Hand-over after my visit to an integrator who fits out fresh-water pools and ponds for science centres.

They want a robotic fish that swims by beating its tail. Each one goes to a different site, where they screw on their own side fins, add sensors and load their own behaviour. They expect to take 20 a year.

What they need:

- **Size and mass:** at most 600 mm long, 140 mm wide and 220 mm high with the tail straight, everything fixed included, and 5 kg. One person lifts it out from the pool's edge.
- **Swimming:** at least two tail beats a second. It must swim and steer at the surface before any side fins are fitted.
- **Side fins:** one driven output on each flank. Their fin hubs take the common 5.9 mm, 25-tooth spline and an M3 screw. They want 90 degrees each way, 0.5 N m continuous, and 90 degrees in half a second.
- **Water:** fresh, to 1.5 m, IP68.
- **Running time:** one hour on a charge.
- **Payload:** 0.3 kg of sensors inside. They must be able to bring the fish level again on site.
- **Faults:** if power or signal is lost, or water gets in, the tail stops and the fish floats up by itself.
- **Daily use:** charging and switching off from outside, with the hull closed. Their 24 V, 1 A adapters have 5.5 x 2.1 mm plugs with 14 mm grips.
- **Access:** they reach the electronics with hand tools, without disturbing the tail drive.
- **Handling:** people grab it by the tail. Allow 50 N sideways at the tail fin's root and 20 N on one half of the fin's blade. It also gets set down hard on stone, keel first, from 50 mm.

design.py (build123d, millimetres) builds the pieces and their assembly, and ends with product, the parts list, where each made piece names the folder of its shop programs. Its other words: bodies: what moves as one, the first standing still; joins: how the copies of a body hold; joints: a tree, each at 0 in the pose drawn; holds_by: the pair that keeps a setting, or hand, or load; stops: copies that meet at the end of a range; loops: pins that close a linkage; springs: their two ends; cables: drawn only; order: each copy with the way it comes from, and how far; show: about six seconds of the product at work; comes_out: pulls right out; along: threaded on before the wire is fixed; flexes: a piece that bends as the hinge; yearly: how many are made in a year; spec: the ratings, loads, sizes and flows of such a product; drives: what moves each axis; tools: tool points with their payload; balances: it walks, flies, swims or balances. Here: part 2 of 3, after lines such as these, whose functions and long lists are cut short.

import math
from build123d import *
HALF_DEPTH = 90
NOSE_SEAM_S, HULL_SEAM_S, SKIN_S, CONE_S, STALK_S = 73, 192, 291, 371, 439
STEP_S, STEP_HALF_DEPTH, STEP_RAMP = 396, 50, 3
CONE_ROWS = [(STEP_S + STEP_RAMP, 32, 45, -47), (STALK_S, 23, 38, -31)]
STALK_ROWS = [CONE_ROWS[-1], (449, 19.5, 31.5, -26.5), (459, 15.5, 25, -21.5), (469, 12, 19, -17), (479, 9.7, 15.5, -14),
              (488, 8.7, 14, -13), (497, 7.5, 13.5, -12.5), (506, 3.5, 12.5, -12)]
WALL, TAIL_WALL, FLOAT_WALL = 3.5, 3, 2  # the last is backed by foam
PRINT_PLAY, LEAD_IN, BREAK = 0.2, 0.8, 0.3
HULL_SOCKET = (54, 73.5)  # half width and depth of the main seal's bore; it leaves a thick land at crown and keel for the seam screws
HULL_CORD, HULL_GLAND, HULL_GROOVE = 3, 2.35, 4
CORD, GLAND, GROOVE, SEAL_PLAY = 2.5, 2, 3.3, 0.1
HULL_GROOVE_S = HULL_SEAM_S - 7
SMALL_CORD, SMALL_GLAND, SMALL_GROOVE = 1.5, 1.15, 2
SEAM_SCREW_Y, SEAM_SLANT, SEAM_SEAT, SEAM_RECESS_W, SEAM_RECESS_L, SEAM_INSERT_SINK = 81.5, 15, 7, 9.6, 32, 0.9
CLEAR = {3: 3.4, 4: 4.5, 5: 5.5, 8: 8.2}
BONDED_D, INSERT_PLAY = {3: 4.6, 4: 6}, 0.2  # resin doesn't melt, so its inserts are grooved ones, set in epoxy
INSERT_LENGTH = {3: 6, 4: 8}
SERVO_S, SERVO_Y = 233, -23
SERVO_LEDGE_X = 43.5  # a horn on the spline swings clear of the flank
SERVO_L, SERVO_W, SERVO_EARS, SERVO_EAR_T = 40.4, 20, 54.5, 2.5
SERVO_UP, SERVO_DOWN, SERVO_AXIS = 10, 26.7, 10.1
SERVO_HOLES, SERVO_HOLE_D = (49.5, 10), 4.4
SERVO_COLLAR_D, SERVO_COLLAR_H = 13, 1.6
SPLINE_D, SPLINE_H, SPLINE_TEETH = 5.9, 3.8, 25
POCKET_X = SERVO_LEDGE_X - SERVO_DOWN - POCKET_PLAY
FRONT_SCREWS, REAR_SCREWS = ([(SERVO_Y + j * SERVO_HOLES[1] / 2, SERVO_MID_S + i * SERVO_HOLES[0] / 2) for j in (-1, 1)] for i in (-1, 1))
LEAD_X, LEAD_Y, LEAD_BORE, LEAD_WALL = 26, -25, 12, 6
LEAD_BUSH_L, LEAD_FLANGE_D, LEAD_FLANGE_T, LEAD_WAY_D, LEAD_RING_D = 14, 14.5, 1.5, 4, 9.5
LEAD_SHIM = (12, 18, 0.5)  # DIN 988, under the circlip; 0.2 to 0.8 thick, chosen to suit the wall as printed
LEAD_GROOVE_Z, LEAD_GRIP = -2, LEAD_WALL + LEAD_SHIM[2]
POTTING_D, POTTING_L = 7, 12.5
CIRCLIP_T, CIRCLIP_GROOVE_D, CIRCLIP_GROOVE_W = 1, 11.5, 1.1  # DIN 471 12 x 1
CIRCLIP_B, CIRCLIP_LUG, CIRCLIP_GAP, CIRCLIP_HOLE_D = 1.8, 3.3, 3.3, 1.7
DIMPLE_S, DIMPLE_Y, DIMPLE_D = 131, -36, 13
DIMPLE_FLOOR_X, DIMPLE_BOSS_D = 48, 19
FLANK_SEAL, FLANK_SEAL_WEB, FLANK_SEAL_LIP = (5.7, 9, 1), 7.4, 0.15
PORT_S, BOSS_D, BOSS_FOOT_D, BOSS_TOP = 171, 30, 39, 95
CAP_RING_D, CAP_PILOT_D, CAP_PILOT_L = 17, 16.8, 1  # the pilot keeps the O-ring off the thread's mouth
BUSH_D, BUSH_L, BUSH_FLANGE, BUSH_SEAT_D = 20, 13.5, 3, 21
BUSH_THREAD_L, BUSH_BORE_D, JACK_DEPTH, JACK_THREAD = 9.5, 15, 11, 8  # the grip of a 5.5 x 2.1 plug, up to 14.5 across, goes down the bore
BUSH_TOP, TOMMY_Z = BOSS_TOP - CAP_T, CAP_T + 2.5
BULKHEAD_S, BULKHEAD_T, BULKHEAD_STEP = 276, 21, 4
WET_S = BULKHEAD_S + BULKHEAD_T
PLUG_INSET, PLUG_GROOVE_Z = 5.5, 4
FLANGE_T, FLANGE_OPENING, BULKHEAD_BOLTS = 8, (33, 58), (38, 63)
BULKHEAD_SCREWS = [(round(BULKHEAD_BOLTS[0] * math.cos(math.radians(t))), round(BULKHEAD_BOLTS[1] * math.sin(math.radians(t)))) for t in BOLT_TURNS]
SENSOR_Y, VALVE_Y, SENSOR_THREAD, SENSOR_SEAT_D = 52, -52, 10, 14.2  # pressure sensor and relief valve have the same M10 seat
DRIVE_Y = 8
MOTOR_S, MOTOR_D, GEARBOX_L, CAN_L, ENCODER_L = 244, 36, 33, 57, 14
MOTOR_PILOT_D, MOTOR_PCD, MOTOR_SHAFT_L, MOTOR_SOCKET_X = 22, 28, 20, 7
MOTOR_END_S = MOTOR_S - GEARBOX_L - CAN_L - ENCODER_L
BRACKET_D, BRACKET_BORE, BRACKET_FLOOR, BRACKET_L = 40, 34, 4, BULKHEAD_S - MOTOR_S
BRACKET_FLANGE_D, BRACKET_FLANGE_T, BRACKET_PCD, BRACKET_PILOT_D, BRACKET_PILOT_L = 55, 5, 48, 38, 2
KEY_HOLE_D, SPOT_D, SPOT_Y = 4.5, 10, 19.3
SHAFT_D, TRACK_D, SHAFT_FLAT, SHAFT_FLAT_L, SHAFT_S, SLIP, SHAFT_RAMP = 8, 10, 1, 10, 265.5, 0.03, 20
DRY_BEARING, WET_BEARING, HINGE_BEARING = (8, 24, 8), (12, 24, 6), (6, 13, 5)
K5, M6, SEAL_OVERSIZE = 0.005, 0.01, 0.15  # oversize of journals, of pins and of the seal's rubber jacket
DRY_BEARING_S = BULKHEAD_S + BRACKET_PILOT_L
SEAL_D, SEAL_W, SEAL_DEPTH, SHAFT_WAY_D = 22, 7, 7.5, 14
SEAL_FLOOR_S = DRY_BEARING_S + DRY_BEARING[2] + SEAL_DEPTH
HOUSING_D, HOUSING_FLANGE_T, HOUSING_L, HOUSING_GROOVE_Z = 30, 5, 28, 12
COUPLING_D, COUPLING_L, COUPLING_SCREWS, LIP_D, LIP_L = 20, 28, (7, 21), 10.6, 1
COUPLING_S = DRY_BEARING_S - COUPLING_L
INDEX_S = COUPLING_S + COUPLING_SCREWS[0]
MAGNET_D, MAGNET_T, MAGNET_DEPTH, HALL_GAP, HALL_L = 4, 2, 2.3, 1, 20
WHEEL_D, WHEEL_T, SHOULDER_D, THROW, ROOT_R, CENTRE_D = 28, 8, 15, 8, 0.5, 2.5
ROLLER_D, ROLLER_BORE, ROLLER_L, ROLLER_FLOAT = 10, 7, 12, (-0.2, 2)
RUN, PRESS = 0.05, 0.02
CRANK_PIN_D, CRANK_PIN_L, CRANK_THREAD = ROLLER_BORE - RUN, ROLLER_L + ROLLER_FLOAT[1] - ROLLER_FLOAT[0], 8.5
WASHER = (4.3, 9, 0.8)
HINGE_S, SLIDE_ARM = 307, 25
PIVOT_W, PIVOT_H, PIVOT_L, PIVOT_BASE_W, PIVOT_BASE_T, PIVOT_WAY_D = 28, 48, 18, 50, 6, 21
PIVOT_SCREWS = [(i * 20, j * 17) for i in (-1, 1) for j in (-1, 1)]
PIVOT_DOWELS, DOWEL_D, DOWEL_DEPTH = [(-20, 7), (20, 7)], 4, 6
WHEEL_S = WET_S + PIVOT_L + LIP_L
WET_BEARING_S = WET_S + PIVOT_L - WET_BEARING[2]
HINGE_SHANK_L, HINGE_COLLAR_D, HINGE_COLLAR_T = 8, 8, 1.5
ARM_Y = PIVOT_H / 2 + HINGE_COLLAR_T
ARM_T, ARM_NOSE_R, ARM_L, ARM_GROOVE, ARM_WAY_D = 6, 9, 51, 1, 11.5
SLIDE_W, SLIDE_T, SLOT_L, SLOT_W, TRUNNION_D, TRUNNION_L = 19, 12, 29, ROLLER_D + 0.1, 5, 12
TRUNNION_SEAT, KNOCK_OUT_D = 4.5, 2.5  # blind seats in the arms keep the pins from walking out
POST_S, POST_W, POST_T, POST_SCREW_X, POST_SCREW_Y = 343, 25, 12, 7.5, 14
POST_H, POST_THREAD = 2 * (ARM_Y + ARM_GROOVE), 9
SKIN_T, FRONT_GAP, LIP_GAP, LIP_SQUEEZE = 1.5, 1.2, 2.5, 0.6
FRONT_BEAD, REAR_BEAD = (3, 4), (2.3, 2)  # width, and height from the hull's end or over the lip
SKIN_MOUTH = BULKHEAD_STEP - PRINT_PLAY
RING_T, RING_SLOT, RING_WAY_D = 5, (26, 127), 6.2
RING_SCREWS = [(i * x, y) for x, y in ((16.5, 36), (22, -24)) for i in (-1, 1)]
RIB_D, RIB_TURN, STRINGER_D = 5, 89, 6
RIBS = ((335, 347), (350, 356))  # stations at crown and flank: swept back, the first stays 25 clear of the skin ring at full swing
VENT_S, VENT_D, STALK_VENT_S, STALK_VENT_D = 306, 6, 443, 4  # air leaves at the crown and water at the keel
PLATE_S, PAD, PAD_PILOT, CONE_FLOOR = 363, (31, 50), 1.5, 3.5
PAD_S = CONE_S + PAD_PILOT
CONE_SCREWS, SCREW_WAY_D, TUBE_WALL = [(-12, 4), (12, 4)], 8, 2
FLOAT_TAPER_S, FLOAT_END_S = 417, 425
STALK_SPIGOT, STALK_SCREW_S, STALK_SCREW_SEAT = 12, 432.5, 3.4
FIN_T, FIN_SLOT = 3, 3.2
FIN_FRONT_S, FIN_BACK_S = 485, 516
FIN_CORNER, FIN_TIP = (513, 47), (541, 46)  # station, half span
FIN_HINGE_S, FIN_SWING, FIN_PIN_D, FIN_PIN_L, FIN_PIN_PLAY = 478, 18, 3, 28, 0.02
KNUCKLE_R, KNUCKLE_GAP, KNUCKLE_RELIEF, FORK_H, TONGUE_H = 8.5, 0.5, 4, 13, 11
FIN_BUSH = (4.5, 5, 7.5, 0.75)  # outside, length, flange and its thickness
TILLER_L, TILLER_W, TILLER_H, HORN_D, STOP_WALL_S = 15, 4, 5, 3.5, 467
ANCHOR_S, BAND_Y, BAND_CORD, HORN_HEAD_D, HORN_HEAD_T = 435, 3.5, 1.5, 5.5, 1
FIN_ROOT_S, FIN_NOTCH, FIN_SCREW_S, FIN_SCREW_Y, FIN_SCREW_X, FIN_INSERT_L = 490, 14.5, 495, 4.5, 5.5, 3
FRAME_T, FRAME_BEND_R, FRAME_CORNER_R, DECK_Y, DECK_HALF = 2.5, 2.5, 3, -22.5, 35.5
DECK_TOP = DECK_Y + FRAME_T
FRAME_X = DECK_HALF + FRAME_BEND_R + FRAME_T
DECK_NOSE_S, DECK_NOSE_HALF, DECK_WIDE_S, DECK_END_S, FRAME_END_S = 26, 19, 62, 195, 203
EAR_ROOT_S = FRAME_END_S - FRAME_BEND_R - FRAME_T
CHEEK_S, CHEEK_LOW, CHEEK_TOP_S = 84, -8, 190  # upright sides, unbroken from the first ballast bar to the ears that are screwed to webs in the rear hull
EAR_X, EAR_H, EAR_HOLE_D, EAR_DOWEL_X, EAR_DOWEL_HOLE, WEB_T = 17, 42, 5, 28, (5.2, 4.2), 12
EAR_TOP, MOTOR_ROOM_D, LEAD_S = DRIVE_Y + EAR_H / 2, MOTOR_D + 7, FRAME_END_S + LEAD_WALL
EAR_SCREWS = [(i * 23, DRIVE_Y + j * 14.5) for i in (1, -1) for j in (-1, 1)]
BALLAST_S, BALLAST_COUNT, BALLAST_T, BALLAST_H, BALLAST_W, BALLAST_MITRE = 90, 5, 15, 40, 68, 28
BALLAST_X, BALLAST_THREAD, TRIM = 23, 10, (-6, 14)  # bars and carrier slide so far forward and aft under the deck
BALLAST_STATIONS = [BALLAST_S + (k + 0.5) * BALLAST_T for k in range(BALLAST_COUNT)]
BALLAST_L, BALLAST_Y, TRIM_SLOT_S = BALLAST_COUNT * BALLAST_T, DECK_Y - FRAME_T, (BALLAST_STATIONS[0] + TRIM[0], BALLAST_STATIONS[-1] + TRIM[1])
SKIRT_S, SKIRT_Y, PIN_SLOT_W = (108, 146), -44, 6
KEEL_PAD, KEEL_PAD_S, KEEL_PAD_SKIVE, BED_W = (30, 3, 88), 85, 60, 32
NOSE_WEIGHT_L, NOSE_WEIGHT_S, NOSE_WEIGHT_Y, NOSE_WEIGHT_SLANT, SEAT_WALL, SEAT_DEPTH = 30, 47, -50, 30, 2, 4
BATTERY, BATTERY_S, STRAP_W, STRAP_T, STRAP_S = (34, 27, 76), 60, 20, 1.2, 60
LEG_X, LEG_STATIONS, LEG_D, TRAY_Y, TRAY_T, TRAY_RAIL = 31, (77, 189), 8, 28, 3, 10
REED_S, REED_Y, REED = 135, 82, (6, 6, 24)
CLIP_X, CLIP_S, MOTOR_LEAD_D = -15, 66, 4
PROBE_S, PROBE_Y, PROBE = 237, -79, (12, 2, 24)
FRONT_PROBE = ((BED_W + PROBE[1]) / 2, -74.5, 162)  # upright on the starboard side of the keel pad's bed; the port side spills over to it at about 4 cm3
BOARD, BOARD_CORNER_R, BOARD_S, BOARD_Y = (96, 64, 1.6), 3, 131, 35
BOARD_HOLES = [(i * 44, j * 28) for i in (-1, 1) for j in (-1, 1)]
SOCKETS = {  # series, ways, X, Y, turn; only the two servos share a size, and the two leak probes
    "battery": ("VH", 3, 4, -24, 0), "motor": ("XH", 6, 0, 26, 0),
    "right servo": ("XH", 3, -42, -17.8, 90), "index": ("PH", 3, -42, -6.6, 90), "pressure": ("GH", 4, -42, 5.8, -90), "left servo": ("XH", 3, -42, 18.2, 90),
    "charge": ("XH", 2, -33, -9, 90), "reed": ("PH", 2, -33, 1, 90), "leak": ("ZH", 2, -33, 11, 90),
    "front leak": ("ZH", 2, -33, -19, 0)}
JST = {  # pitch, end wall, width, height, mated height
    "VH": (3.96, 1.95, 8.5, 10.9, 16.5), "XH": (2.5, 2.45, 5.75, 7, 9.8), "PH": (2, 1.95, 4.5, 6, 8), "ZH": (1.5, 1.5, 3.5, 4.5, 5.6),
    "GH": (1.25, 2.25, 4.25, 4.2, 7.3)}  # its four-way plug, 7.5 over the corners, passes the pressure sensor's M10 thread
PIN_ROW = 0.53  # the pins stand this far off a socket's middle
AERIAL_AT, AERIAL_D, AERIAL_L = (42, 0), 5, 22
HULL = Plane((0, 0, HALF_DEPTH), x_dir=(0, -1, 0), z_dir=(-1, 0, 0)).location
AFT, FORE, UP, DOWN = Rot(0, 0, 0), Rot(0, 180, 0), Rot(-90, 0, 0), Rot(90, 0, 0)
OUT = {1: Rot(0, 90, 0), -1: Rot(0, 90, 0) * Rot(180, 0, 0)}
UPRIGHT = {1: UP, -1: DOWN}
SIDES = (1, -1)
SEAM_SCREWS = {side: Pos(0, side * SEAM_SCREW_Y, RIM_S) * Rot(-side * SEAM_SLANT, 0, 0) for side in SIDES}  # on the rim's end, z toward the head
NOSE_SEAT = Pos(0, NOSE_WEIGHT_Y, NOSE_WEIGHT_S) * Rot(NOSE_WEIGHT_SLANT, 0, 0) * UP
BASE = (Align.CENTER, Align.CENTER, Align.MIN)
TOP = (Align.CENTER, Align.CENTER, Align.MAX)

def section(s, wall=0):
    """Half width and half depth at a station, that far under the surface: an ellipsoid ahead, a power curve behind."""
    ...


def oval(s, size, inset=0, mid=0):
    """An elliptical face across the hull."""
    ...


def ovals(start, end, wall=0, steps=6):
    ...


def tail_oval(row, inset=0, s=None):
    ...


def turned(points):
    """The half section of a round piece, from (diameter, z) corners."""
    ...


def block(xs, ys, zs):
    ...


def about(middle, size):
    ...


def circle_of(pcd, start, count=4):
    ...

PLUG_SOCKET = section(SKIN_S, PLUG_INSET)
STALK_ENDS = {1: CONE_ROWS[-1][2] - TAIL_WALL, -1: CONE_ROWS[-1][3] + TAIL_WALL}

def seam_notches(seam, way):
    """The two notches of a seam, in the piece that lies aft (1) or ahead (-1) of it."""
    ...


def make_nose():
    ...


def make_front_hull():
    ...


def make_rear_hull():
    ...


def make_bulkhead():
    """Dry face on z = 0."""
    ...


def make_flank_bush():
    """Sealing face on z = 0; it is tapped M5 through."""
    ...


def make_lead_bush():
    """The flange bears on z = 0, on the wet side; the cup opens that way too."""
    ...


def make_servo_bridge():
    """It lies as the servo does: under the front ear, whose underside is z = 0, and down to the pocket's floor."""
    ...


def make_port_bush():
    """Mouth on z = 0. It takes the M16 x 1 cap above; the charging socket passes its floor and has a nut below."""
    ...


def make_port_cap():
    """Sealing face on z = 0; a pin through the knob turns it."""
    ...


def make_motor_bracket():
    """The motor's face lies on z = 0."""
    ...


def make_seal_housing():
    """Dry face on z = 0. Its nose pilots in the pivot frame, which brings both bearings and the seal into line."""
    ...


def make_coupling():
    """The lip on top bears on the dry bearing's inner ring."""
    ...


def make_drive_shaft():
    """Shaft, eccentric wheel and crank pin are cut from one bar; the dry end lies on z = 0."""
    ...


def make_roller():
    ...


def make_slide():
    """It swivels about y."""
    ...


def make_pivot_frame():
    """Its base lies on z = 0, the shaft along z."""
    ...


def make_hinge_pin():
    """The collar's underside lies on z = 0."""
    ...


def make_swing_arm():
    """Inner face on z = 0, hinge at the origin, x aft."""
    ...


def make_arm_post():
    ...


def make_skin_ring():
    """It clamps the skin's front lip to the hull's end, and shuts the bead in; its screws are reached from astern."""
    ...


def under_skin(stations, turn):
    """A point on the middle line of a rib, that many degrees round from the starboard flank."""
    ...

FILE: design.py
def make_tail_support():
    under, clamp_s, hub_s = SKIN_T + PRINT_PLAY, CONE_S - LIP_GAP, POST_S + POST_T
    with BuildPart() as support:
        # The plate that the skin's rear lip is clamped against, with a groove for its bead
        loft([oval(s, section(s, under + more)) for s, more in ((PLATE_S, 1), (PLATE_S + 1, 0), (clamp_s, 0))], ruled=True)
        groove_s = clamp_s - LIP_SQUEEZE - REAR_BEAD[1] - PRINT_PLAY
        extrude(oval(groove_s, PAD, -REAR_BEAD[0] - 2 * PRINT_PLAY), clamp_s - groove_s, mode=Mode.SUBTRACT)
        loft([oval(groove_s, PAD), oval(PAD_S - 0.5, PAD), oval(PAD_S, PAD, 0.5)], ruled=True)
        # Four round-nosed stringers, and on each flank two round ribs from the crown's stringer to the keel's
        for turn in range(0, 360, 90):
            start, end = under_skin(RIBS[0], turn), under_skin((PLATE_S + 1.5, PLATE_S + 1.5), turn)
            with Locations(Plane(start, z_dir=end - start)):
                Cylinder(STRINGER_D / 2, (end - start).length, align=BASE)
                Sphere(STRINGER_D / 2, arc_size2=0, align=TOP)
        for stations in RIBS:
            for flank in (0, 180):
                line = Edge.make_spline([under_skin(stations, flank + RIB_TURN * k / 8) for k in range(-8, 9)])
                sweep(Plane(line @ 0, z_dir=line % 0) * Face(Wire.make_circle(RIB_D / 2)), line, is_frenet=True)
        # Hub, with cheeks that straddle the post
        add(block(about(0, POST_W + 6), about(DRIVE_Y, 2 * ARM_Y - 6), (hub_s - 3, PLATE_S)))
        add(block(about(0, POST_W + 2 * PRINT_PLAY), about(DRIVE_Y, POST_H), (hub_s - 3, hub_s)), mode=Mode.SUBTRACT)
        with Locations(*[(0, DRIVE_Y + j * POST_SCREW_Y, PAD_S) for j in SIDES]):
            CounterBoreHole(CLEAR[4] / 2, 4, PAD_S - PLATE_S)
        with Locations(*[(x, y, PAD_S) for x, y in CONE_SCREWS]):
            Hole(5 / 2, INSERT_LENGTH[4] + 2)
        with Locations(*[(x, y, PAD_S) for x, y in RING_SCREWS]):
            Hole(RING_WAY_D / 2, PAD_S - PLATE_S)
    return support.part


def skin_room():
    """The inside of the skin: between its lips and beads, and through both ends."""
    front_s, rear_s = SKIN_S + SKIN_T, CONE_S - LIP_GAP - LIP_SQUEEZE
    with BuildPart() as room:
        loft(ovals(front_s, rear_s, SKIN_T))
        extrude(oval(SKIN_S, PLUG_SOCKET, SKIN_MOUTH - FRONT_BEAD[0]), FRONT_BEAD[1], mode=Mode.SUBTRACT)
        extrude(oval(rear_s - REAR_BEAD[1], PAD, -PRINT_PLAY - REAR_BEAD[0]), REAR_BEAD[1], mode=Mode.SUBTRACT)
        extrude(oval(SKIN_S, PLUG_SOCKET, SKIN_MOUTH), FRONT_BEAD[1])
        extrude(oval(rear_s - REAR_BEAD[1], PAD, -PRINT_PLAY), CONE_S - rear_s + REAR_BEAD[1])
    return room.part


def make_tail_skin():
    """Shore A 10 silicone. Each lip is drawn thicker than the gap that clamps it, and ends in a bead."""
    room = skin_room()
    with BuildPart() as skin:
        loft(ovals(SKIN_S, CONE_S))
        add(room, mode=Mode.SUBTRACT)
        with Locations(Pos(0, 0, VENT_S) * UP):
            Cylinder(VENT_D / 2, 2 * HALF_DEPTH, mode=Mode.SUBTRACT)
    return skin.part


def make_tail_float():
    """Closed-cell foam, poured into the upright cone round its screw tubes and trimmed level."""
    floor_s, share = PAD_S + CONE_FLOOR, (STALK_S - FLOAT_TAPER_S) / (STALK_S - CONE_ROWS[0][0])
    taper = [b + (a - b) * share for a, b in zip(*CONE_ROWS)]
    with BuildPart() as foam:
        loft([oval(floor_s, section(floor_s, FLOAT_WALL)), tail_oval(CONE_ROWS[0], FLOAT_WALL, STEP_S), tail_oval(taper, FLOAT_WALL),
              tail_oval(CONE_ROWS[-1], TAIL_WALL, FLOAT_END_S)], ruled=True)
        with Locations(*[(x, y, PAD_S) for x, y in CONE_SCREWS]):
            Cylinder(SCREW_WAY_D / 2 + TUBE_WALL, FLOAT_END_S - PAD_S, align=BASE, mode=Mode.SUBTRACT)
    return foam.part


def make_tail_cone():
    """A cup, open toward the stalk, with two tubes on its floor that pass the screws."""
    end, room, notches = CONE_ROWS[-1], make_tail_float(), seam_notches(CONE_S, 1)
    with BuildPart() as cone:
        loft([oval(CONE_S, section(CONE_S)), oval(STEP_S, section(STEP_S)), *map(tail_oval, CONE_ROWS)], ruled=True)
        add([room, notches], mode=Mode.SUBTRACT)
        loft([tail_oval(end, TAIL_WALL, FLOAT_END_S), tail_oval(end, TAIL_WALL, STALK_S - 0.5), tail_oval(end, TAIL_WALL - 0.5)], ruled=True, mode=Mode.SUBTRACT)
        extrude(oval(CONE_S, PAD, -PRINT_PLAY), PAD_PILOT, mode=Mode.SUBTRACT)
        with Locations(*[(x, y, FLOAT_END_S) for x, y in CONE_SCREWS]):
            CounterBoreHole(CLEAR[4] / 2, SCREW_WAY_D / 2, FLOAT_END_S - PAD_S - CONE_FLOOR)
        for side in SIDES:
            with Locations(Pos(0, STALK_ENDS[side] + side * STALK_SCREW_SEAT, STALK_SCREW_S) * UPRIGHT[side]):
                CounterSinkHole(CLEAR[3] / 2, 6.8 / 2, STALK_SCREW_SEAT + 1, 90)
    return cone.part


def horn(s):
    """An upright pin for the two elastic bands, with a head at each end."""
    end = TONGUE_H / 2
    half = [(0, end), (HORN_HEAD_D, end), (HORN_HEAD_D, end - HORN_HEAD_T), (HORN_D, end - HORN_HEAD_T)]
    with BuildPart() as pin:
        revolve(turned([*half, *[(d, -z) for d, z in half[::-1]]]), Axis.Z)
    return Pos(0, 0, s) * UP * pin.part


def make_stalk():
    first, spigot_s, inset = STALK_ROWS[0], STALK_S - STALK_SPIGOT, TAIL_WALL + PRINT_PLAY
    lean, reach = math.radians(FIN_SWING), FIN_HINGE_S - STOP_WALL_S + 1
    throat = TILLER_W / 2 / math.cos(lean)
    with BuildPart() as waste:  # all behind the lugs, the fork, and the window whose sides stop the tiller
        add(block(about(0, 40), about(0, 60), (FIN_HINGE_S, FIN_TIP[0])))
        with Locations(Pos(0, 0, FIN_HINGE_S) * UP):
            Cylinder(KNUCKLE_R, 60, mode=Mode.SUBTRACT)
            Cylinder(KNUCKLE_R + KNUCKLE_GAP, FORK_H)
        add(block(about(0, 40), about(0, FORK_H), (FIN_HINGE_S - KNUCKLE_RELIEF, FIN_HINGE_S + 1)))
        with BuildSketch(Plane.XZ):
            Polygon((throat, FIN_HINGE_S), (-throat, FIN_HINGE_S), (-throat - reach * math.tan(lean), FIN_HINGE_S - reach),
                    (throat + reach * math.tan(lean), FIN_HINGE_S - reach), align=None)
        extrude(amount=FORK_H / 2, both=True)
    with BuildPart() as room:
        loft([tail_oval(first, inset + 2.5, spigot_s), tail_oval(first, inset + 2.5, STALK_S + 3), tail_oval(STALK_ROWS[1], TAIL_WALL + 0.5),
              tail_oval(STALK_ROWS[2], TAIL_WALL + 0.5), tail_oval(STALK_ROWS[3], TAIL_WALL - 0.5, STOP_WALL_S)], ruled=True)
        for side in SIDES:  # bosses for the inserts
            add(block(about(0, 10), (STALK_ENDS[side] - side * 9, STALK_ENDS[side]), (spigot_s, STALK_S)), mode=Mode.SUBTRACT)
        add(block(about(0, 2 * first[1]), about(0, TILLER_H), about(ANCHOR_S, 8)), mode=Mode.SUBTRACT)
        add(horn(ANCHOR_S), mode=Mode.SUBTRACT)
    with BuildPart() as stalk:
        loft([tail_oval(row) for row in STALK_ROWS])
        loft([tail_oval(first, inset + 0.5, spigot_s), tail_oval(first, inset, spigot_s + 0.5), tail_oval(first, inset)], ruled=True)
        add(room.part, mode=Mode.SUBTRACT)
        add(waste.part, mode=Mode.SUBTRACT)
        with Locations(Pos(0, 0, FIN_HINGE_S) * UP):
            Cylinder(FIN_PIN_D / 2, 60, mode=Mode.SUBTRACT)
        with Locations(Pos(0, 0, STALK_VENT_S) * UP):
            Cylinder(STALK_VENT_D / 2, 2 * first[2], mode=Mode.SUBTRACT)
        for side in SIDES:
            with Locations(Pos(0, STALK_ENDS[side], STALK_SCREW_S) * UPRIGHT[side]):
                Cylinder((BONDED_D[3] + INSERT_PLAY) / 2, 9, align=TOP, mode=Mode.SUBTRACT)
    return stalk.part


def make_fin_clamp():
    with BuildPart() as clamp:
        loft([tail_oval(row) for row in STALK_ROWS])
        add(block(about(0, 60), about(0, 90), (STALK_S - 1, FIN_HINGE_S + KNUCKLE_RELIEF)), mode=Mode.SUBTRACT)
        with Locations(Pos(0, 0, FIN_HINGE_S) * UP):
            Cylinder(KNUCKLE_R + KNUCKLE_GAP, 60, mode=Mode.SUBTRACT)
            Cylinder(KNUCKLE_R - KNUCKLE_GAP, TONGUE_H)
        add(block(about(0, 11), about(0, TONGUE_H), (FIN_HINGE_S, FIN_ROOT_S)))
        # Tiller, with a horn for the bands
        add(block(about(0, TILLER_W), about(0, TILLER_H), (FIN_HINGE_S - TILLER_L - TILLER_W / 2 - 0.5, FIN_HINGE_S)))
        add(horn(FIN_HINGE_S - TILLER_L))
        with Locations(Pos(0, 0, FIN_HINGE_S) * UP):
            Cylinder(FIN_BUSH[0] / 2, TONGUE_H, mode=Mode.SUBTRACT)
        add(block(about(0, FIN_SLOT), about(0, 60), (FIN_ROOT_S, FIN_BACK_S)), mode=Mode.SUBTRACT)
        with Locations(*[Pos(-FIN_SCREW_X, j * FIN_SCREW_Y, FIN_SCREW_S) * OUT[-1] for j in SIDES]):
            CounterSinkHole(4.8 / 2, 6.8 / 2, FIN_SCREW_X, 90)  # wide enough to pass the insert's knurl
            Hole(4 / 2, FIN_SCREW_X + FIN_SLOT / 2 + FIN_INSERT_L + 0.5)
    return clamp.part


def make_tail_fin():
    """Flat, with x aft from the leading edge."""
    corner, tip = (FIN_CORNER[0] - FIN_FRONT_S, FIN_CORNER[1]), (FIN_TIP[0] - FIN_FRONT_S, FIN_TIP[1])
    with BuildPart() as fin:
        with BuildSketch() as outline:
            with BuildLine():
                ThreePointArc(corner, (0, 0), (corner[0], -corner[1]))
                Line((corner[0], -corner[1]), (tip[0] + 2, -tip[1]))
                ThreePointArc((tip[0] + 2, -tip[1]), (FIN_BACK_S - FIN_FRONT_S, 0), (tip[0] + 2, tip[1]))
                Line((tip[0] + 2, tip[1]), corner)
            make_face()
            fillet(outline.vertices(), 0.6)
            Rectangle(2 * (FIN_ROOT_S - FIN_FRONT_S), 2 * FIN_NOTCH, mode=Mode.SUBTRACT)
            with Locations(*[(FIN_SCREW_S - FIN_FRONT_S, j * FIN_SCREW_Y) for j in SIDES]):
                Circle(CLEAR[3] / 2, mode=Mode.SUBTRACT)
        extrude(amount=FIN_T)
    return fin.part


# Dry inside

def bend_section(start, length, way):
    """Section of a flange that leaves the deck's edge at start and turns 90 degrees up (1) or down (-1), in a sketch's own x and y."""
    outer, middle = FRAME_BEND_R + FRAME_T, FRAME_T + FRAME_BEND_R if way > 0 else -FRAME_BEND_R
    with BuildSketch() as flange:
        with Locations((start, middle)):
            Circle(outer)
            Circle(FRAME_BEND_R, mode=Mode.SUBTRACT)
            Rectangle(outer, outer, align=(Align.MIN, Align.MAX if way > 0 else Align.MIN), mode=Mode.INTERSECT)
        with Locations((start + FRAME_BEND_R, middle)):
            Rectangle(FRAME_T, length, align=(Align.MIN, Align.MIN if way > 0 else Align.MAX))
    return flange.sketch


SKIRT_L = BALLAST_Y - FRAME_BEND_R - SKIRT_Y
CHEEK_FOOT = DECK_TOP + FRAME_BEND_R
CHEEK_L, EAR_L = EAR_TOP - CHEEK_FOOT, DECK_HALF - EAR_X


def deck_outline():
    """The flat deck, with x aft from the nose."""
    half = [(DECK_NOSE_S, DECK_NOSE_HALF), (DECK_WIDE_S, DECK_HALF), (DECK_END_S, DECK_HALF)]
    with BuildSketch() as deck:
        Polygon(*[(s, -y) for s, y in half], *half[::-1], align=None)
        fillet(deck.vertices().filter_by_position(Axis.X, 0, DECK_WIDE_S), 4)
        for side in SIDES:
            with Locations((sum(TRIM_SLOT_S) / 2, side * BALLAST_X)):
                SlotCenterToCenter(TRIM_SLOT_S[1] - TRIM_SLOT_S[0], CLEAR[5], mode=Mode.SUBTRACT)
            with Locations((STRAP_S, side * (BATTERY[0] + FRAME_T - 0.4) / 2)):
                SlotCenterToCenter(STRAP_W, FRAME_T, mode=Mode.SUBTRACT)
            with Locations(*[(s, side * LEG_X) for s in LEG_STATIONS]):
                Circle(CLEAR[3] / 2, mode=Mode.SUBTRACT)
    return deck.sketch


def ear_cuts():
    """What is cut from the two ears, about the motor's axis: the motor's way, screw holes, and a hole and a slot for the dowels."""
    with BuildSketch() as cuts:
        Circle(MOTOR_ROOM_D / 2)
        with Locations(*[(x, y - DRIVE_Y) for x, y in EAR_SCREWS]):
            Circle(EAR_HOLE_D / 2)
        with Locations((EAR_DOWEL_X, 0)):
            Circle(EAR_DOWEL_HOLE[1] / 2)
        with Locations((-EAR_DOWEL_X, 0)):
            SlotOverall(*EAR_DOWEL_HOLE)
    return cuts.sketch


def make_inner_frame():
    """The deck's underside lies on z = 0, x aft from the nose."""
    top, low, axis = EAR_TOP - DECK_Y, CHEEK_LOW - DECK_Y, DRIVE_Y - DECK_Y
    with BuildPart() as frame:
        extrude(deck_outline(), FRAME_T)
        for side in SIDES:
            across = Plane(((CHEEK_S + DECK_END_S) / 2, 0, 0), x_dir=(0, side, 0), z_dir=(side, 0, 0))
            extrude(across * bend_section(DECK_HALF, CHEEK_L, 1), (DECK_END_S - CHEEK_S) / 2, both=True)
            add(block((DECK_END_S, EAR_ROOT_S), (side * (FRAME_X - FRAME_T), side * FRAME_X), about(axis, EAR_H)))
            level = Plane((0, side * FRAME_X, axis), x_dir=(1, 0, 0), z_dir=(0, 0, -side))
            extrude(level * bend_section(EAR_ROOT_S, EAR_L, 1), EAR_H / 2, both=True)
        fillet([e for e in frame.edges().filter_by(Axis.X) if abs(e.center().Y) < EAR_X + 1 and e.center().X > EAR_ROOT_S], FRAME_CORNER_R)
        with BuildSketch(Plane.XZ):  # the cheeks' slope
            Polygon((CHEEK_S, low), (CHEEK_TOP_S, top), (CHEEK_S, top), align=None)
        extrude(amount=FRAME_X, both=True, mode=Mode.SUBTRACT)
        with BuildSketch(Plane.YZ.offset(FRAME_END_S)):
            with Locations((0, axis)):
                add(ear_cuts())
        extrude(amount=-FRAME_T, mode=Mode.SUBTRACT)
    return frame.part


def carrier_web():
    """The carrier's flat middle, with x aft from the nose."""
    with BuildSketch() as web:
        with Locations((BALLAST_S + BALLAST_L / 2, 0)):
            RectangleRounded(BALLAST_L, 2 * DECK_HALF, FRAME_CORNER_R)
        with Locations(*[(s, side * BALLAST_X) for s in BALLAST_STATIONS for side in SIDES]):
            Circle(CLEAR[5] / 2, mode=Mode.SUBTRACT)
    return web.sketch


def make_ballast_carrier():
    """It is clamped between deck and bars, and holds the bars together while they slide. Its underside lies on z = 0, x aft from the nose."""
    with BuildPart() as carrier:
        extrude(carrier_web(), FRAME_T)
        for side in SIDES:
            across = Plane((sum(SKIRT_S) / 2, 0, 0), x_dir=(0, side, 0), z_dir=(side, 0, 0))
            extrude(across * bend_section(DECK_HALF, SKIRT_L, -1), (SKIRT_S[1] - SKIRT_S[0]) / 2, both=True)
        fillet(carrier.edges().filter_by(Axis.Y).group_by(Axis.Z)[0], FRAME_CORNER_R)
        with BuildSketch(Plane.XZ):  # slots for the flank screws' tips
            with Locations((DIMPLE_S - sum(TRIM) / 2, DIMPLE_Y - BALLAST_Y)):
                SlotCenterToCenter(TRIM[1] - TRIM[0], PIN_SLOT_W)
        extrude(amount=FRAME_X, both=True, mode=Mode.SUBTRACT)
    return carrier.part


def make_keel_pad():
    """Rubber strip of 70 Shore A along x from its front end, its underside on z = 0; the aft end is skived to lead the bars on."""
    width, t, length = KEEL_PAD
    with BuildPart() as pad:
        with BuildSketch(Plane.XZ):
            Polygon((0, 0), (length, 0), (length - t * math.tan(math.radians(KEEL_PAD_SKIVE)), t), (0, t), align=None)
        extrude(amount=width / 2, both=True)
    return pad.part


def make_ballast():
    """A length of flat bar along x, mitred to the belly; its top lies on z = 0."""
    foot = BALLAST_W / 2 - BALLAST_H * math.tan(math.radians(BALLAST_MITRE))
    with BuildPart() as ballast:
        with BuildSketch(Plane.XZ):
            Polygon((-BALLAST_W / 2, 0), (-foot, -BALLAST_H), (foot, -BALLAST_H), (BALLAST_W / 2, 0), align=None)
        extrude(amount=BALLAST_T / 2, both=True)
        with Locations((BALLAST_X, 0), (-BALLAST_X, 0)):
            Hole(5 / 2, BALLAST_THREAD)
    return ballast.part


def make_nose_weight():
    """A length of flat bar along x; its underside lies on z = 0."""
    with BuildPart() as weight:
        Box(NOSE_WEIGHT_L, BALLAST_H, BALLAST_T, align=BASE)
    return weight.part


def make_board_tray():
    length, middle = LEG_STATIONS[1] - LEG_STATIONS[0] + LEG_D, sum(LEG_STATIONS) / 2
    legs = [(side * LEG_X, s) for side in SIDES for s in LEG_STATIONS]
    bosses = [(-y, BOARD_S - x) for x, y in BOARD_HOLES]
    with BuildPart() as tray:
        with BuildSketch(Plane.XZ.offset(-TRAY_Y)):
            with Locations((0, middle)):
                RectangleRounded(2 * LEG_X + LEG_D + 1, length + 1, LEG_D / 2)
                with GridLocations(0, length / 2 - TRAY_RAIL / 2, 1, 2):
                    RectangleRounded(2 * (LEG_X - TRAY_RAIL), length / 2 - 2 * TRAY_RAIL, 5, mode=Mode.SUBTRACT)
            with Locations((CLIP_X, CLIP_S)):  # clip for the motor's lead
                Circle(MOTOR_LEAD_D / 2 + 2)
                Rectangle(MOTOR_LEAD_D + 4, LEG_STATIONS[0] - CLIP_S, align=(Align.CENTER, Align.MIN))
                Circle(MOTOR_LEAD_D / 2 + 0.1, mode=Mode.SUBTRACT)
                Rectangle(0.75 * MOTOR_LEAD_D, 2 * MOTOR_LEAD_D, align=(Align.CENTER, Align.MAX), mode=Mode.SUBTRACT)
        extrude(amount=-TRAY_T)
        with Locations(*[Pos(x, DECK_TOP, s) * UP for x, s in legs]):
            Cylinder(LEG_D / 2, TRAY_Y - DECK_TOP, align=BASE)
            Cylinder(4 / 2, INSERT_LENGTH[3] + 3, align=BASE, mode=Mode.SUBTRACT)
        with Locations(*[Pos(x, BOARD_Y, s) * UP for x, s in bosses]):
            Cylinder(LEG_D / 2, BOARD_Y - TRAY_Y - TRAY_T, align=TOP)
            Cylinder(4 / 2, BOARD_Y - TRAY_Y, align=TOP, mode=Mode.SUBTRACT)
    return tray.part


def make_control_board():
    with BuildPart() as board:
        with BuildSketch():
            RectangleRounded(BOARD[0], BOARD[1], BOARD_CORNER_R)
            with Locations(*BOARD_HOLES):
                Circle(3.2 / 2, mode=Mode.SUBTRACT)
            with Locations((SOCKETS["battery"][2], SOCKETS["battery"][3] + PIN_ROW)):
                with GridLocations(JST["VH"][0], 0, SOCKETS["battery"][1], 1):
                    Circle(1.7 / 2, mode=Mode.SUBTRACT)
        extrude(amount=BOARD[2])
    return board.part

# Bought units

def make_servo_case():
    """The ears' underside lies on z = 0, the output on the z axis."""
    mid = SERVO_AXIS - SERVO_L / 2
    with BuildPart() as case:
        with BuildSketch(Plane.XY.offset(-SERVO_DOWN)):
            with Locations((mid, 0)):
                RectangleRounded(SERVO_L, SERVO_W, 1.5)
        extrude(amount=SERVO_UP + SERVO_DOWN)
        chamfer(case.edges().group_by(Axis.Z)[-1], 1)
        with BuildSketch():
            with Locations((mid, 0)):
                RectangleRounded(SERVO_EARS, SERVO_W, 1.5)
                with GridLocations(*SERVO_HOLES, 2, 2):
                    Circle(SERVO_HOLE_D / 2, mode=Mode.SUBTRACT)
        extrude(amount=SERVO_EAR_T)
        with BuildSketch(Plane.XZ):  # gussets of the ears
            with Locations((mid, SERVO_EAR_T)):
                Trapezoid(SERVO_EARS - 2, 3, 27, align=(Align.CENTER, Align.MIN))
        extrude(amount=0.75, both=True)
        with Locations((0, 0, SERVO_UP)):
            Cylinder(SERVO_COLLAR_D / 2 + 1.5, SERVO_COLLAR_H / 2, align=BASE)
            Cylinder(SERVO_COLLAR_D / 2 - 1, SERVO_COLLAR_H, align=BASE)
            with Locations((-19, 0)):  # label recess
                Box(14, 13, 0.6, mode=Mode.SUBTRACT)
        with Locations((0, 0, SERVO_UP + SERVO_COLLAR_H)):
            Hole(SPLINE_D / 2 + 0.05, 6)
        with Locations((SERVO_AXIS, 0, 4 - SERVO_DOWN)):
            Box(3, 4.5, 1.9, mode=Mode.SUBTRACT)
    return case.part


def make_servo_output():
    top = SERVO_UP + SERVO_COLLAR_H + SPLINE_H
    with BuildPart() as output:
        with Locations((0, 0, top)):
            Cylinder(SPLINE_D / 2, SPLINE_H + 6, align=TOP)
            with PolarLocations(SPLINE_D / 2, SPLINE_TEETH):
                Box(0.6, 0.3, SPLINE_H - 0.4, align=TOP, mode=Mode.SUBTRACT)
            Hole(3 / 2, SPLINE_H + 1)
    return output.part


def make_potting():
    with BuildPart() as potting:
        Cylinder(POTTING_D / 2 - 0.02, POTTING_L, align=TOP)
        Box(LEAD_WAY_D, 1.5, POTTING_L, align=TOP, mode=Mode.SUBTRACT)
    return potting.part


def make_gear_motor():
    """Face on z = 0: planetary gearbox, motor can, encoder and its socket."""
    can_z = -GEARBOX_L - CAN_L
    end = can_z - ENCODER_L
    with BuildPart() as motor:
        revolve(turned([(SHAFT_D + 0.1, -7), (SHAFT_D + 0.1, 2.5), (MOTOR_PILOT_D, 2.5), (MOTOR_PILOT_D, 0), (MOTOR_D - 0.8, 0), (MOTOR_D, -0.4),
                        (MOTOR_D, 0.4 - GEARBOX_L), (MOTOR_D - 1, -GEARBOX_L), (MOTOR_D - 0.2, -0.4 - GEARBOX_L), (MOTOR_D - 0.2, can_z + 1), (MOTOR_D - 2, can_z),
                        (32, can_z), (32, end), (0, end), (0, -7)]), Axis.Z)
        with Locations(*circle_of(MOTOR_PCD, 45)):
            Cylinder(3 / 2, 7, align=TOP, mode=Mode.SUBTRACT)
        with Locations((-MOTOR_SOCKET_X, 0, end)):
            Box(5, 15, 4.5, align=TOP)
            Box(3.6, 13, 4.5, align=TOP, mode=Mode.SUBTRACT)
    return motor.part


def make_motor_shaft():
    with BuildPart() as shaft:
        revolve(turned([(0, -7), (SHAFT_D, -7), (SHAFT_D, MOTOR_SHAFT_L - 0.4), (SHAFT_D - 0.8, MOTOR_SHAFT_L), (0, MOTOR_SHAFT_L)]), Axis.Z)
        add(block(about(0, SHAFT_D), (-SHAFT_D, SHAFT_FLAT - SHAFT_D / 2), (MOTOR_SHAFT_L - 15, MOTOR_SHAFT_L)), mode=Mode.SUBTRACT)
    return shaft.part


def make_motor_plug():
    with BuildPart() as plug:
        Box(3.6 + PRESS, 13 + PRESS, 7, align=TOP)
    return plug.part


def make_lip_seal():
    """Air side on z = 0, the sprung lip toward the water."""
    jacket = SEAL_D + SEAL_OVERSIZE
    lip = [(4.2, 2), (3.6, 3), (5.6, 4.2), (5.6, 5.2), (4.2, 6.6), (3.2, 6.6), (0, 5), (2.8, 2), (3, 0)]
    with BuildPart() as seal:
        revolve(turned([(SEAL_D - 1, 0), (jacket, 0.7), (jacket, SEAL_W - 0.7), (SEAL_D - 1, SEAL_W), (18.8, SEAL_W), (18.6, 2), *[(TRACK_D + d, z) for d, z in lip]]), Axis.Z)
    return seal.part


def make_relief_valve():
    """Sealing face on z = 0. It lets gas from a failing cell out into the flooded tail; its sprung poppet is undrawn"""
    with BuildPart() as valve:
        with BuildSketch():
            RegularPolygon(17 / 2, 6, major_radius=False)
        extrude(amount=6)
        Cylinder(14 / 2, 11, align=BASE)
        Cylinder(SENSOR_THREAD / 2, BULKHEAD_T - 1, align=TOP)
        Cylinder(6 / 2, BULKHEAD_T - 1, align=TOP, mode=Mode.SUBTRACT)
        with Locations((0, 0, 11)):
            with PolarLocations(4, 4):
                Hole(3 / 2, 3)
    return valve.part


def make_pressure_sensor():
    """Sealing face on z = 0; its gel face looks into the flooded tail."""
    with BuildPart() as sensor:
        with BuildSketch():
            RegularPolygon(17 / 2, 6, major_radius=False)
        extrude(amount=6)
        Cylinder(SENSOR_THREAD / 2, BULKHEAD_T - 1, align=TOP)
        Cylinder(7 / 2, BULKHEAD_T + 4, align=TOP)
        with Locations((0, 0, 6)):
            Hole(2, 2)
    return sensor.part


def make_hall_switch():
    with BuildPart() as switch:
        Cylinder(5 / 2, HALL_L, align=BASE)
    return switch.part


def make_charging_socket():
    with BuildPart() as socket:
        revolve(turned([(0, -13), (6.5, -13), (6.5, -8), (JACK_THREAD, -8), (JACK_THREAD, 0), (10, 0), (10, 2), (5.7, 2), (5.7, -7), (2, -7), (2, 1), (0, 1)]), Axis.Z)
    return socket.part


def make_cased(size, radius):
    with BuildPart() as unit:
        Box(*size)
        fillet(unit.edges().filter_by(Axis.Z), radius)
    return unit.part


def make_battery_strap():
    w, h = BATTERY[0], BATTERY[1] + FRAME_T
    with BuildPart() as strap:
        with BuildSketch():
            RectangleRounded(w + 2 * STRAP_T, h + 2 * STRAP_T, STRAP_T)
            Rectangle(w, h, mode=Mode.SUBTRACT)
        extrude(amount=STRAP_W / 2, both=True)
    return strap.part


def make_socket(series, ways):
    pitch, end, width, height, _ = JST[series]
    length = (ways - 1) * pitch + 2 * end
    with BuildPart() as socket:
        Box(length, width, height, align=BASE)
        with Locations((0, 0, 2)):
            Box(length - 1.6, width - 1.6, height, align=BASE, mode=Mode.SUBTRACT)
            with Locations((0, width / 2)):  # keyway
                Box(1.5, 2, height, align=BASE, mode=Mode.SUBTRACT)
    return socket.part


def make_plug(series, ways):
    pitch, end, width, _, mated = JST[series]
    with BuildPart() as plug:
        with Locations((0, 0, 2)):
            Box((ways - 1) * pitch + 2 * end - 1.6 + PRESS, width - 1.6 + PRESS, mated - 2, align=BASE)
            with Locations((0, width / 2 - 0.8)):
                Box(1.3, 1.6, mated - 2, align=BASE)
    return plug.part


def make_aerial():
    with BuildPart() as aerial:
        Cylinder(AERIAL_D / 2, AERIAL_L, align=BASE)
        Hole(AERIAL_D / 2 - 0.6)
    return aerial.part


def make_elastic_band():
    """As stretched between two horns along x."""
    half, r = (FIN_HINGE_S - TILLER_L - ANCHOR_S) / 2, (HORN_D + BAND_CORD) / 2
    with BuildPart() as band:
        with BuildSketch():
            SlotCenterToCenter(2 * half, 2 * r + BAND_CORD)
            SlotCenterToCenter(2 * half, 2 * r - BAND_CORD, mode=Mode.SUBTRACT)
        extrude(amount=BAND_CORD / 2, both=True)
        fillet([e for e in band.edges() if abs(e.center().Z) > 0.1], BAND_CORD / 3)
    return band.part


# Standard parts

def make_oval_ring(socket, cord, gland):
    """An O-ring as it lies in the groove of an oval spigot."""
    w, h = socket[0] - gland / 2, socket[1] - gland / 2
    with BuildPart() as ring:
        with BuildSketch(Plane.XZ):
            with Locations((w, 0)):
                Circle(cord / 2)
        sweep(path=Edge.make_ellipse(w, h, end_angle=180))
        mirror(about=Plane.XZ)
    return ring.part


def make_o_ring(bore, cord):
    with BuildPart() as ring:
        Torus((bore + cord) / 2, cord / 2)
    return ring.part


def make_inner_ring(bore, outside, width):
    with BuildPart() as ring:
        Cylinder((bore + 0.32 * (outside - bore)) / 2, width, align=BASE)
        Hole(bore / 2)
    return ring.part


def make_outer_ring(bore, outside, width):
    inside, race = bore + 0.32 * (outside - bore) + 0.1, outside - 0.25 * (outside - bore)
    with BuildPart() as ring:
        revolve(turned([(outside, 0), (outside, width), (race, width), (race, width - 0.3), (inside, width - 0.3), (inside, 0.3), (race, 0.3), (race, 0)]), Axis.Z)
    return ring.part


def make_fin_bush():
    """The flange's underside lies on z = 0."""
    d, length, flange, t = FIN_BUSH
    with BuildPart() as bush:
        revolve(turned([(FIN_PIN_D + RUN, t), (flange, t), (flange, 0), (d + PRESS, 0), (d + PRESS, t - length), (FIN_PIN_D + RUN, t - length)]), Axis.Z)
    return bush.part


def make_screw(kind, d, length):
    """ISO 4762 cap, ISO 7380 button, ISO 10642 countersunk and ISO 4026 set screws."""
    head = {"cap": [(1.5 * d + 1, 0), (1.5 * d + 1, 0.9 * d), (1.5 * d + 0.5, d), (0, d)],
            "button": [(1.9 * d, 0), (1.9 * d, 0.08 * d), (1.65 * d, 0.28 * d), (1.25 * d, 0.45 * d), (0.8 * d, 0.55 * d), (0, 0.55 * d)],
            "countersunk": [(2.24 * d, 0), (0, 0)], "set": [(0, 0)]}[kind]
    key = {"cap": {3: 2.5, 4: 3}, "button": {4: 2.5, 5: 3}, "countersunk": {3: 2}, "set": {4: 2}}[kind][d]
    neck = -0.62 * d if kind == "countersunk" else 0
    with BuildPart() as screw:
        revolve(turned([(0, -length), (0.78 * d, -length), (d, 0.12 * d - length), (d, neck), *head]), Axis.Z)
        with BuildSketch(Plane.XY.offset(head[-1][1])):
            RegularPolygon(key / 2, 6, major_radius=False)
        extrude(amount=-0.4 * d, mode=Mode.SUBTRACT)
    return screw.part


def make_insert(d, length):
    with BuildPart() as insert:
        Cylinder((d + 1) / 2, length, align=TOP)
        Hole(d / 2)
    return insert.part


def make_bonded_insert(d):
    outside, length = BONDED_D[d], INSERT_LENGTH[d]
    with BuildPart() as insert:
        Cylinder(outside / 2, length, align=TOP)
        Hole(d / 2)
        with Locations(*[(0, 0, -length * k / 3) for k in (1, 2)]):  # grooves that key it to the epoxy
            Torus(outside / 2, 0.4, mode=Mode.SUBTRACT)
    return insert.part


def make_washer(bore, outside, t):
    with BuildPart() as washer:
        Cylinder(outside / 2, t, align=BASE)
        Hole(bore / 2)
    return washer.part


def make_seal_ring():
    """Steel ring of a bonded seal."""
    with BuildPart() as ring:
        Cylinder(FLANK_SEAL[1] / 2, FLANK_SEAL[2], align=BASE)
        Hole(FLANK_SEAL_WEB / 2)
    return ring.part


def make_seal_lip():
    """Rubber of a bonded seal, as it stands out before it is tightened."""
    bore, _, t = FLANK_SEAL
    web = FLANK_SEAL_WEB - 0.02
    half = [(bore, 0.3 * t), (bore + (web - bore) / 4, -FLANK_SEAL_LIP), ((bore + web) / 2, -FLANK_SEAL_LIP), (web, 0)]
    with BuildPart() as lip:
        revolve(turned([*half, *[(d, t - z) for d, z in half[::-1]]]), Axis.Z)
    return lip.part


def make_circlip():
    """Sprung into its groove, with its gap at -y."""
    inner, across = CIRCLIP_GROOVE_D / 2, CIRCLIP_GAP / 2 + CIRCLIP_HOLE_D
    with BuildPart() as ring:
        with BuildSketch():
            with Locations((0, 0.2 * CIRCLIP_B)):
                Circle(inner + 0.8 * CIRCLIP_B)
            with Locations((-across, -0.6 * inner), (across, -0.6 * inner)):
                Rectangle(2 * CIRCLIP_HOLE_D, inner + CIRCLIP_LUG, align=(Align.CENTER, Align.MAX))
            Circle(inner + CIRCLIP_LUG, mode=Mode.INTERSECT)
            Circle(inner, mode=Mode.SUBTRACT)
            Rectangle(CIRCLIP_GAP, inner + 2 * CIRCLIP_LUG, align=(Align.CENTER, Align.MAX), mode=Mode.SUBTRACT)
            down = math.sqrt((inner + CIRCLIP_LUG - CIRCLIP_HOLE_D) ** 2 - across ** 2)
            with Locations((-across, -down), (across, -down)):
                Circle(CIRCLIP_HOLE_D / 2, mode=Mode.SUBTRACT)
        extrude(amount=CIRCLIP_T)
    return ring.part


def make_thin_nut(d, flats, height):
    with BuildPart() as nut:
        with BuildSketch():
            RegularPolygon(flats / 2, 6, major_radius=False)
            Circle(d / 2, mode=Mode.SUBTRACT)
        extrude(amount=height)
    return nut.part


def make_dowel(d, length, edge=0.4):
    with BuildPart() as dowel:
        Cylinder(d / 2, length, align=BASE)
        chamfer(dowel.edges().filter_by(GeomType.CIRCLE), edge)
    return dowel.part


# Places

def at(x=0, y=0, s=0, way=AFT):
    return HULL * Pos(x, y, s) * way


def on_drive(s, x=0, y=0, way=AFT):
    return at(x, DRIVE_Y + y, s, way)


def lying(y, s, side=1):
    """A flat piece with its x aft and its z up (1) or down (-1)."""
    return HULL * Plane((0, y, s), x_dir=(0, 0, 1), z_dir=(0, side, 0)).location


def on_board(x=0, y=0, z=BOARD[2], turn=0):
    return lying(BOARD_Y, BOARD_S) * Rot(0, 0, 180) * Pos(x, y, z) * Rot(0, 0, turn)


def sockets(series, ways):
    return [on_board(x, y, turn=turn) for kind, count, x, y, turn in SOCKETS.values() if (kind, count) == (series, ways)]


if __name__ == "__main__":
    servo_case, servo_output, servo_bridge = make_servo_case(), make_servo_output(), make_servo_bridge()
    lead_bush, lead_ring, potting, circlip = make_lead_bush(), make_o_ring(LEAD_RING_D, SMALL_CORD), make_potting(), make_circlip()
    flank_bush, seal_ring, seal_lip, sensor_ring = make_flank_bush(), make_seal_ring(), make_seal_lip(), make_o_ring(SENSOR_THREAD, SMALL_CORD)
    hinge_pin, swing_arm, ballast, fin_bush, band = make_hinge_pin(), make_swing_arm(), make_ballast(), make_fin_bush(), make_elastic_band()
    hinge_inner, hinge_outer = make_inner_ring(*HINGE_BEARING), make_outer_ring(*HINGE_BEARING)
    insert_3, insert_4, fin_insert = make_insert(3, INSERT_LENGTH[3]), make_insert(4, INSERT_LENGTH[4]), make_insert(3, FIN_INSERT_L)
    bonded_3, bonded_4 = make_bonded_insert(3), make_bonded_insert(4)
    m3_8, m3_10, m3_12, m3_16, m3_35 = (make_screw("cap", 3, length) for length in (8, 10, 12, 16, 35))
    m4_10, m4_12, m4_16 = (make_screw("cap", 4, length) for length in (10, 12, 16))
    m5_12, washer, shim = make_screw("button", 5, 12), make_washer(*WASHER), make_washer(*LEAD_SHIM)
    sunk_screw, set_screw = make_screw("countersunk", 3, 10), make_screw("set", 4, 6)
    dowel, frame_dowel, trunnion = make_dowel(DOWEL_D + M6, 2 * DOWEL_DEPTH), make_dowel(DOWEL_D, 2 * DOWEL_DEPTH), make_dowel(TRUNNION_D + M6, TRUNNION_L)
    socket, plug = ({row[:2]: make(*row[:2]) for row in SOCKETS.values()} for make in (make_socket, make_plug))
    servos = [at(side * SERVO_LEDGE_X, SERVO_Y, SERVO_S, OUT[side]) for side in SIDES]
    front_ears, rear_ears = ([at(side * SERVO_LEDGE_X, y, s, OUT[side]) for side in SIDES for y, s in row] for row in (FRONT_SCREWS, REAR_SCREWS))
    leads = [at(side * LEAD_X, LEAD_Y, LEAD_S, Rot(0, 0, 90 - 90 * side)) for side in SIDES]
    dimples = [at(side * DIMPLE_FLOOR_X, DIMPLE_Y, DIMPLE_S, OUT[side]) for side in SIDES]
    seam = [HULL * place for place in SEAM_SCREWS.values()]
    leak_probe, probes = make_cased(PROBE, 0.3), [at(0, PROBE_Y + PROBE[1] / 2, PROBE_S), at(*FRONT_PROBE, Rot(0, 0, 90))]
    frame_ears = [at(x, y, FRAME_END_S, FORE) for x, y in EAR_SCREWS]
    legs = [at(side * LEG_X, DECK_TOP, s, DOWN) for side in SIDES for s in LEG_STATIONS]
    arms = [lying(DRIVE_Y + side * ARM_Y, HINGE_S, -side) for side in SIDES]
    hinges = [on_drive(HINGE_S, 0, side * ARM_Y, UPRIGHT[side]) for side in SIDES]
    stalk_screws = [at(0, STALK_ENDS[side], STALK_SCREW_S, UPRIGHT[side]) for side in SIDES]
    wet_bearing = on_drive(WET_BEARING_S)
    set_height = SHAFT_D / 2 - SHAFT_FLAT + 6
    crank_s = WHEEL_S + WHEEL_T

    assembly = Compound(children=[
        at() * make_rear_hull(),  # Rear hull-1
        at() * make_front_hull(),  # Front hull-1
        at() * make_nose(),  # Nose-1
        HULL * NOSE_SEAT * make_nose_weight(),  # Nose weight-1
        at(s=HULL_GROOVE_S + HULL_GROOVE / 2) * make_oval_ring(HULL_SOCKET, HULL_CORD, HULL_GLAND),  # Hull O-ring-1
        *[place * Pos(0, 0, -SEAM_INSERT_SINK) * bonded_4 for place in seam],  # Seam insert
        *[place * Pos(0, 0, SEAM_SEAT) * washer for place in seam],  # Seam washer
        *[place * Pos(0, 0, SEAM_SEAT + WASHER[2]) * m4_16 for place in seam],  # Seam screw
        *[place * flank_bush for place in dimples],  # Flank bush
        *[place * seal_ring for place in dimples],  # Flank seal ring
        *[place * seal_lip for place in dimples],  # Flank seal lip
        *[place * Pos(0, 0, FLANK_SEAL[2]) * m5_12 for place in dimples],  # Flank screw
        at(0, BUSH_TOP, PORT_S, UP) * make_port_bush(),  # Port bush-1
        at(0, BUSH_TOP, PORT_S, UP) * make_port_cap(),  # Port cap-1
        at(0, BUSH_TOP - SMALL_GLAND / 2, PORT_S, UP) * make_o_ring(CAP_RING_D, SMALL_CORD),  # Cap O-ring-1
        at(0, BUSH_TOP - JACK_DEPTH, PORT_S, UP) * make_charging_socket(),  # Charging socket-1
        at(0, BUSH_TOP - BUSH_L, PORT_S, DOWN) * make_thin_nut(JACK_THREAD, 13, 4),  # Socket nut-1
        at(0, REED_Y - REED[1] / 2, REED_S) * make_cased(REED, 0.5),  # Reed switch-1
        *[place * leak_probe for place in probes],  # Leak probe
        *[place * servo_case for place in servos],  # Servo case
        *[place * servo_output for place in servos],  # Servo output
        *[place * servo_bridge for place in servos],  # Servo bridge
        *[place * bonded_3 for place in (*rear_ears, *(ear * Pos(0, 0, POCKET_X - SERVO_LEDGE_X) for ear in front_ears))],  # Servo insert
        *[place * Pos(0, 0, SERVO_EAR_T) * m3_8 for place in rear_ears],  # Servo screw
        *[place * Pos(0, 0, SERVO_EAR_T) * m3_35 for place in front_ears],  # Bridge screw
        *[place * lead_bush for place in leads],  # Lead bush
        *[place * Pos(0, 0, LEAD_GROOVE_Z - SMALL_GROOVE / 2) * lead_ring for place in leads],  # Lead O-ring
        *[place * Pos(0, 0, LEAD_FLANGE_T) * potting for place in leads],  # Potting
        *[place * Pos(0, 0, -LEAD_GRIP) * shim for place in leads],  # Lead shim
        *[at(side * LEAD_X, LEAD_Y, LEAD_S - LEAD_GRIP - CIRCLIP_T) * circlip for side in SIDES],  # Lead circlip
        at(s=BULKHEAD_S) * make_bulkhead(),  # Bulkhead-1
        at(s=BULKHEAD_S + PLUG_GROOVE_Z + GROOVE / 2) * make_oval_ring(PLUG_SOCKET, CORD, GLAND),  # Bulkhead O-ring-1
        *[at(x, y, BULKHEAD_S - FLANGE_T, FORE) * m3_16 for x, y in BULKHEAD_SCREWS],  # Bulkhead screw
        at(0, SENSOR_Y, WET_S) * make_pressure_sensor(),  # Pressure sensor-1
        at(0, VALVE_Y, WET_S) * make_relief_valve(),  # Relief valve-1
        *[at(0, y, WET_S - SMALL_GLAND / 2) * sensor_ring for y in (SENSOR_Y, VALVE_Y)],  # Sensor O-ring
        on_drive(BULKHEAD_S) * make_seal_housing(),  # Seal housing-1
        on_drive(BULKHEAD_S + HOUSING_GROOVE_Z + SMALL_GROOVE / 2) * make_o_ring(HOUSING_D - SMALL_GLAND - SMALL_CORD, SMALL_CORD),  # Housing O-ring-1
        on_drive(SEAL_FLOOR_S - SEAL_W) * make_lip_seal(),  # Lip seal-1
        on_drive(DRY_BEARING_S) * make_outer_ring(*DRY_BEARING),  # Dry bearing outer-1
        on_drive(DRY_BEARING_S) * make_inner_ring(*DRY_BEARING),  # Dry bearing inner-1
        on_drive(MOTOR_S) * make_gear_motor(),  # Gear motor-1
        on_drive(MOTOR_S) * make_motor_shaft(),  # Motor shaft-1
        on_drive(MOTOR_END_S, -MOTOR_SOCKET_X) * make_motor_plug(),  # Motor plug-1
        on_drive(MOTOR_S) * make_motor_bracket(),  # Motor bracket-1
        *[on_drive(MOTOR_S + BRACKET_FLOOR, x, y) * m3_10 for x, y in circle_of(MOTOR_PCD, 45)],  # Motor screw
        *[on_drive(BULKHEAD_S - BRACKET_FLANGE_T, x, y, FORE) * m3_16 for x, y in circle_of(BRACKET_PCD, 0)],  # Bracket screw
        on_drive(INDEX_S, 0, COUPLING_D / 2 + HALL_GAP, UP) * make_hall_switch(),  # Hall switch-1
        on_drive(INDEX_S, 0, SPOT_Y, UP) * make_thin_nut(5, 8, 2.7),  # Hall nut-1
        on_drive(COUPLING_S) * make_coupling(),  # Coupling-1
        on_drive(INDEX_S, 0, COUPLING_D / 2 - MAGNET_DEPTH, UP) * make_dowel(MAGNET_D, MAGNET_T, 0.15),  # Index magnet-1
        *[on_drive(COUPLING_S + z, 0, -set_height, DOWN) * set_screw for z in COUPLING_SCREWS],  # Set screw
        on_drive(SHAFT_S) * make_drive_shaft(),  # Drive shaft-1
        on_drive(WET_S) * make_pivot_frame(),  # Pivot frame-1
        *[on_drive(WET_S - DOWEL_DEPTH, x, y) * dowel for x, y in PIVOT_DOWELS],  # Dowel
        *[on_drive(WET_S + PIVOT_BASE_T, x, y) * m4_16 for x, y in PIVOT_SCREWS],  # Pivot screw
        wet_bearing * make_outer_ring(*WET_BEARING),  # Wet bearing outer-1
        wet_bearing * make_inner_ring(*WET_BEARING),  # Wet bearing inner-1
        on_drive(crank_s + CRANK_PIN_L, 0, THROW) * washer,  # Roller washer-1
        on_drive(crank_s + CRANK_PIN_L + WASHER[2], 0, THROW) * make_screw("button", 4, 8),  # Roller screw-1
        on_drive(crank_s + ROLLER_FLOAT[1], 0, THROW) * make_roller(),  # Roller-1
        on_drive(HINGE_S + SLIDE_ARM) * make_slide(),  # Slide-1
        *[place * Pos(0, 0, -HINGE_COLLAR_T) * hinge_pin for place in hinges],  # Hinge pin
        *[place * hinge_inner for place in hinges],  # Hinge bearing inner
        *[place * hinge_outer for place in hinges],  # Hinge bearing outer
        *[place * swing_arm for place in arms],  # Swing arm
        *[place * Pos(SLIDE_ARM, 0, -TRUNNION_SEAT) * trunnion for place in arms],  # Trunnion pin
        on_drive(POST_S) * make_arm_post(),  # Arm post-1
        *[on_drive(POST_S + POST_T / 2, i * POST_SCREW_X, side * (ARM_Y + ARM_T), UPRIGHT[side]) * m4_12 for side in SIDES for i in SIDES],  # Arm screw
        at() * make_tail_support(),  # Tail support-1
        *[on_drive(PLATE_S, 0, side * POST_SCREW_Y) * m4_16 for side in SIDES],  # Support screw
        *[at(x, y, PAD_S) * insert_4 for x, y in CONE_SCREWS],  # Support insert
        at() * make_tail_skin(),  # Tail skin-1
        at() * make_skin_ring(),  # Skin ring-1
        *[at(x, y, WET_S + RING_T) * m3_12 for x, y in RING_SCREWS],  # Ring screw
        at() * make_tail_cone(),  # Tail cone-1
        at() * make_tail_float(),  # Tail float-1
        *[at(x, y, PAD_S + CONE_FLOOR) * m4_12 for x, y in CONE_SCREWS],  # Cone screw
        at() * make_stalk(),  # Stalk-1
        *[place * Pos(0, 0, -0.5) * bonded_3 for place in stalk_screws],  # Stalk insert
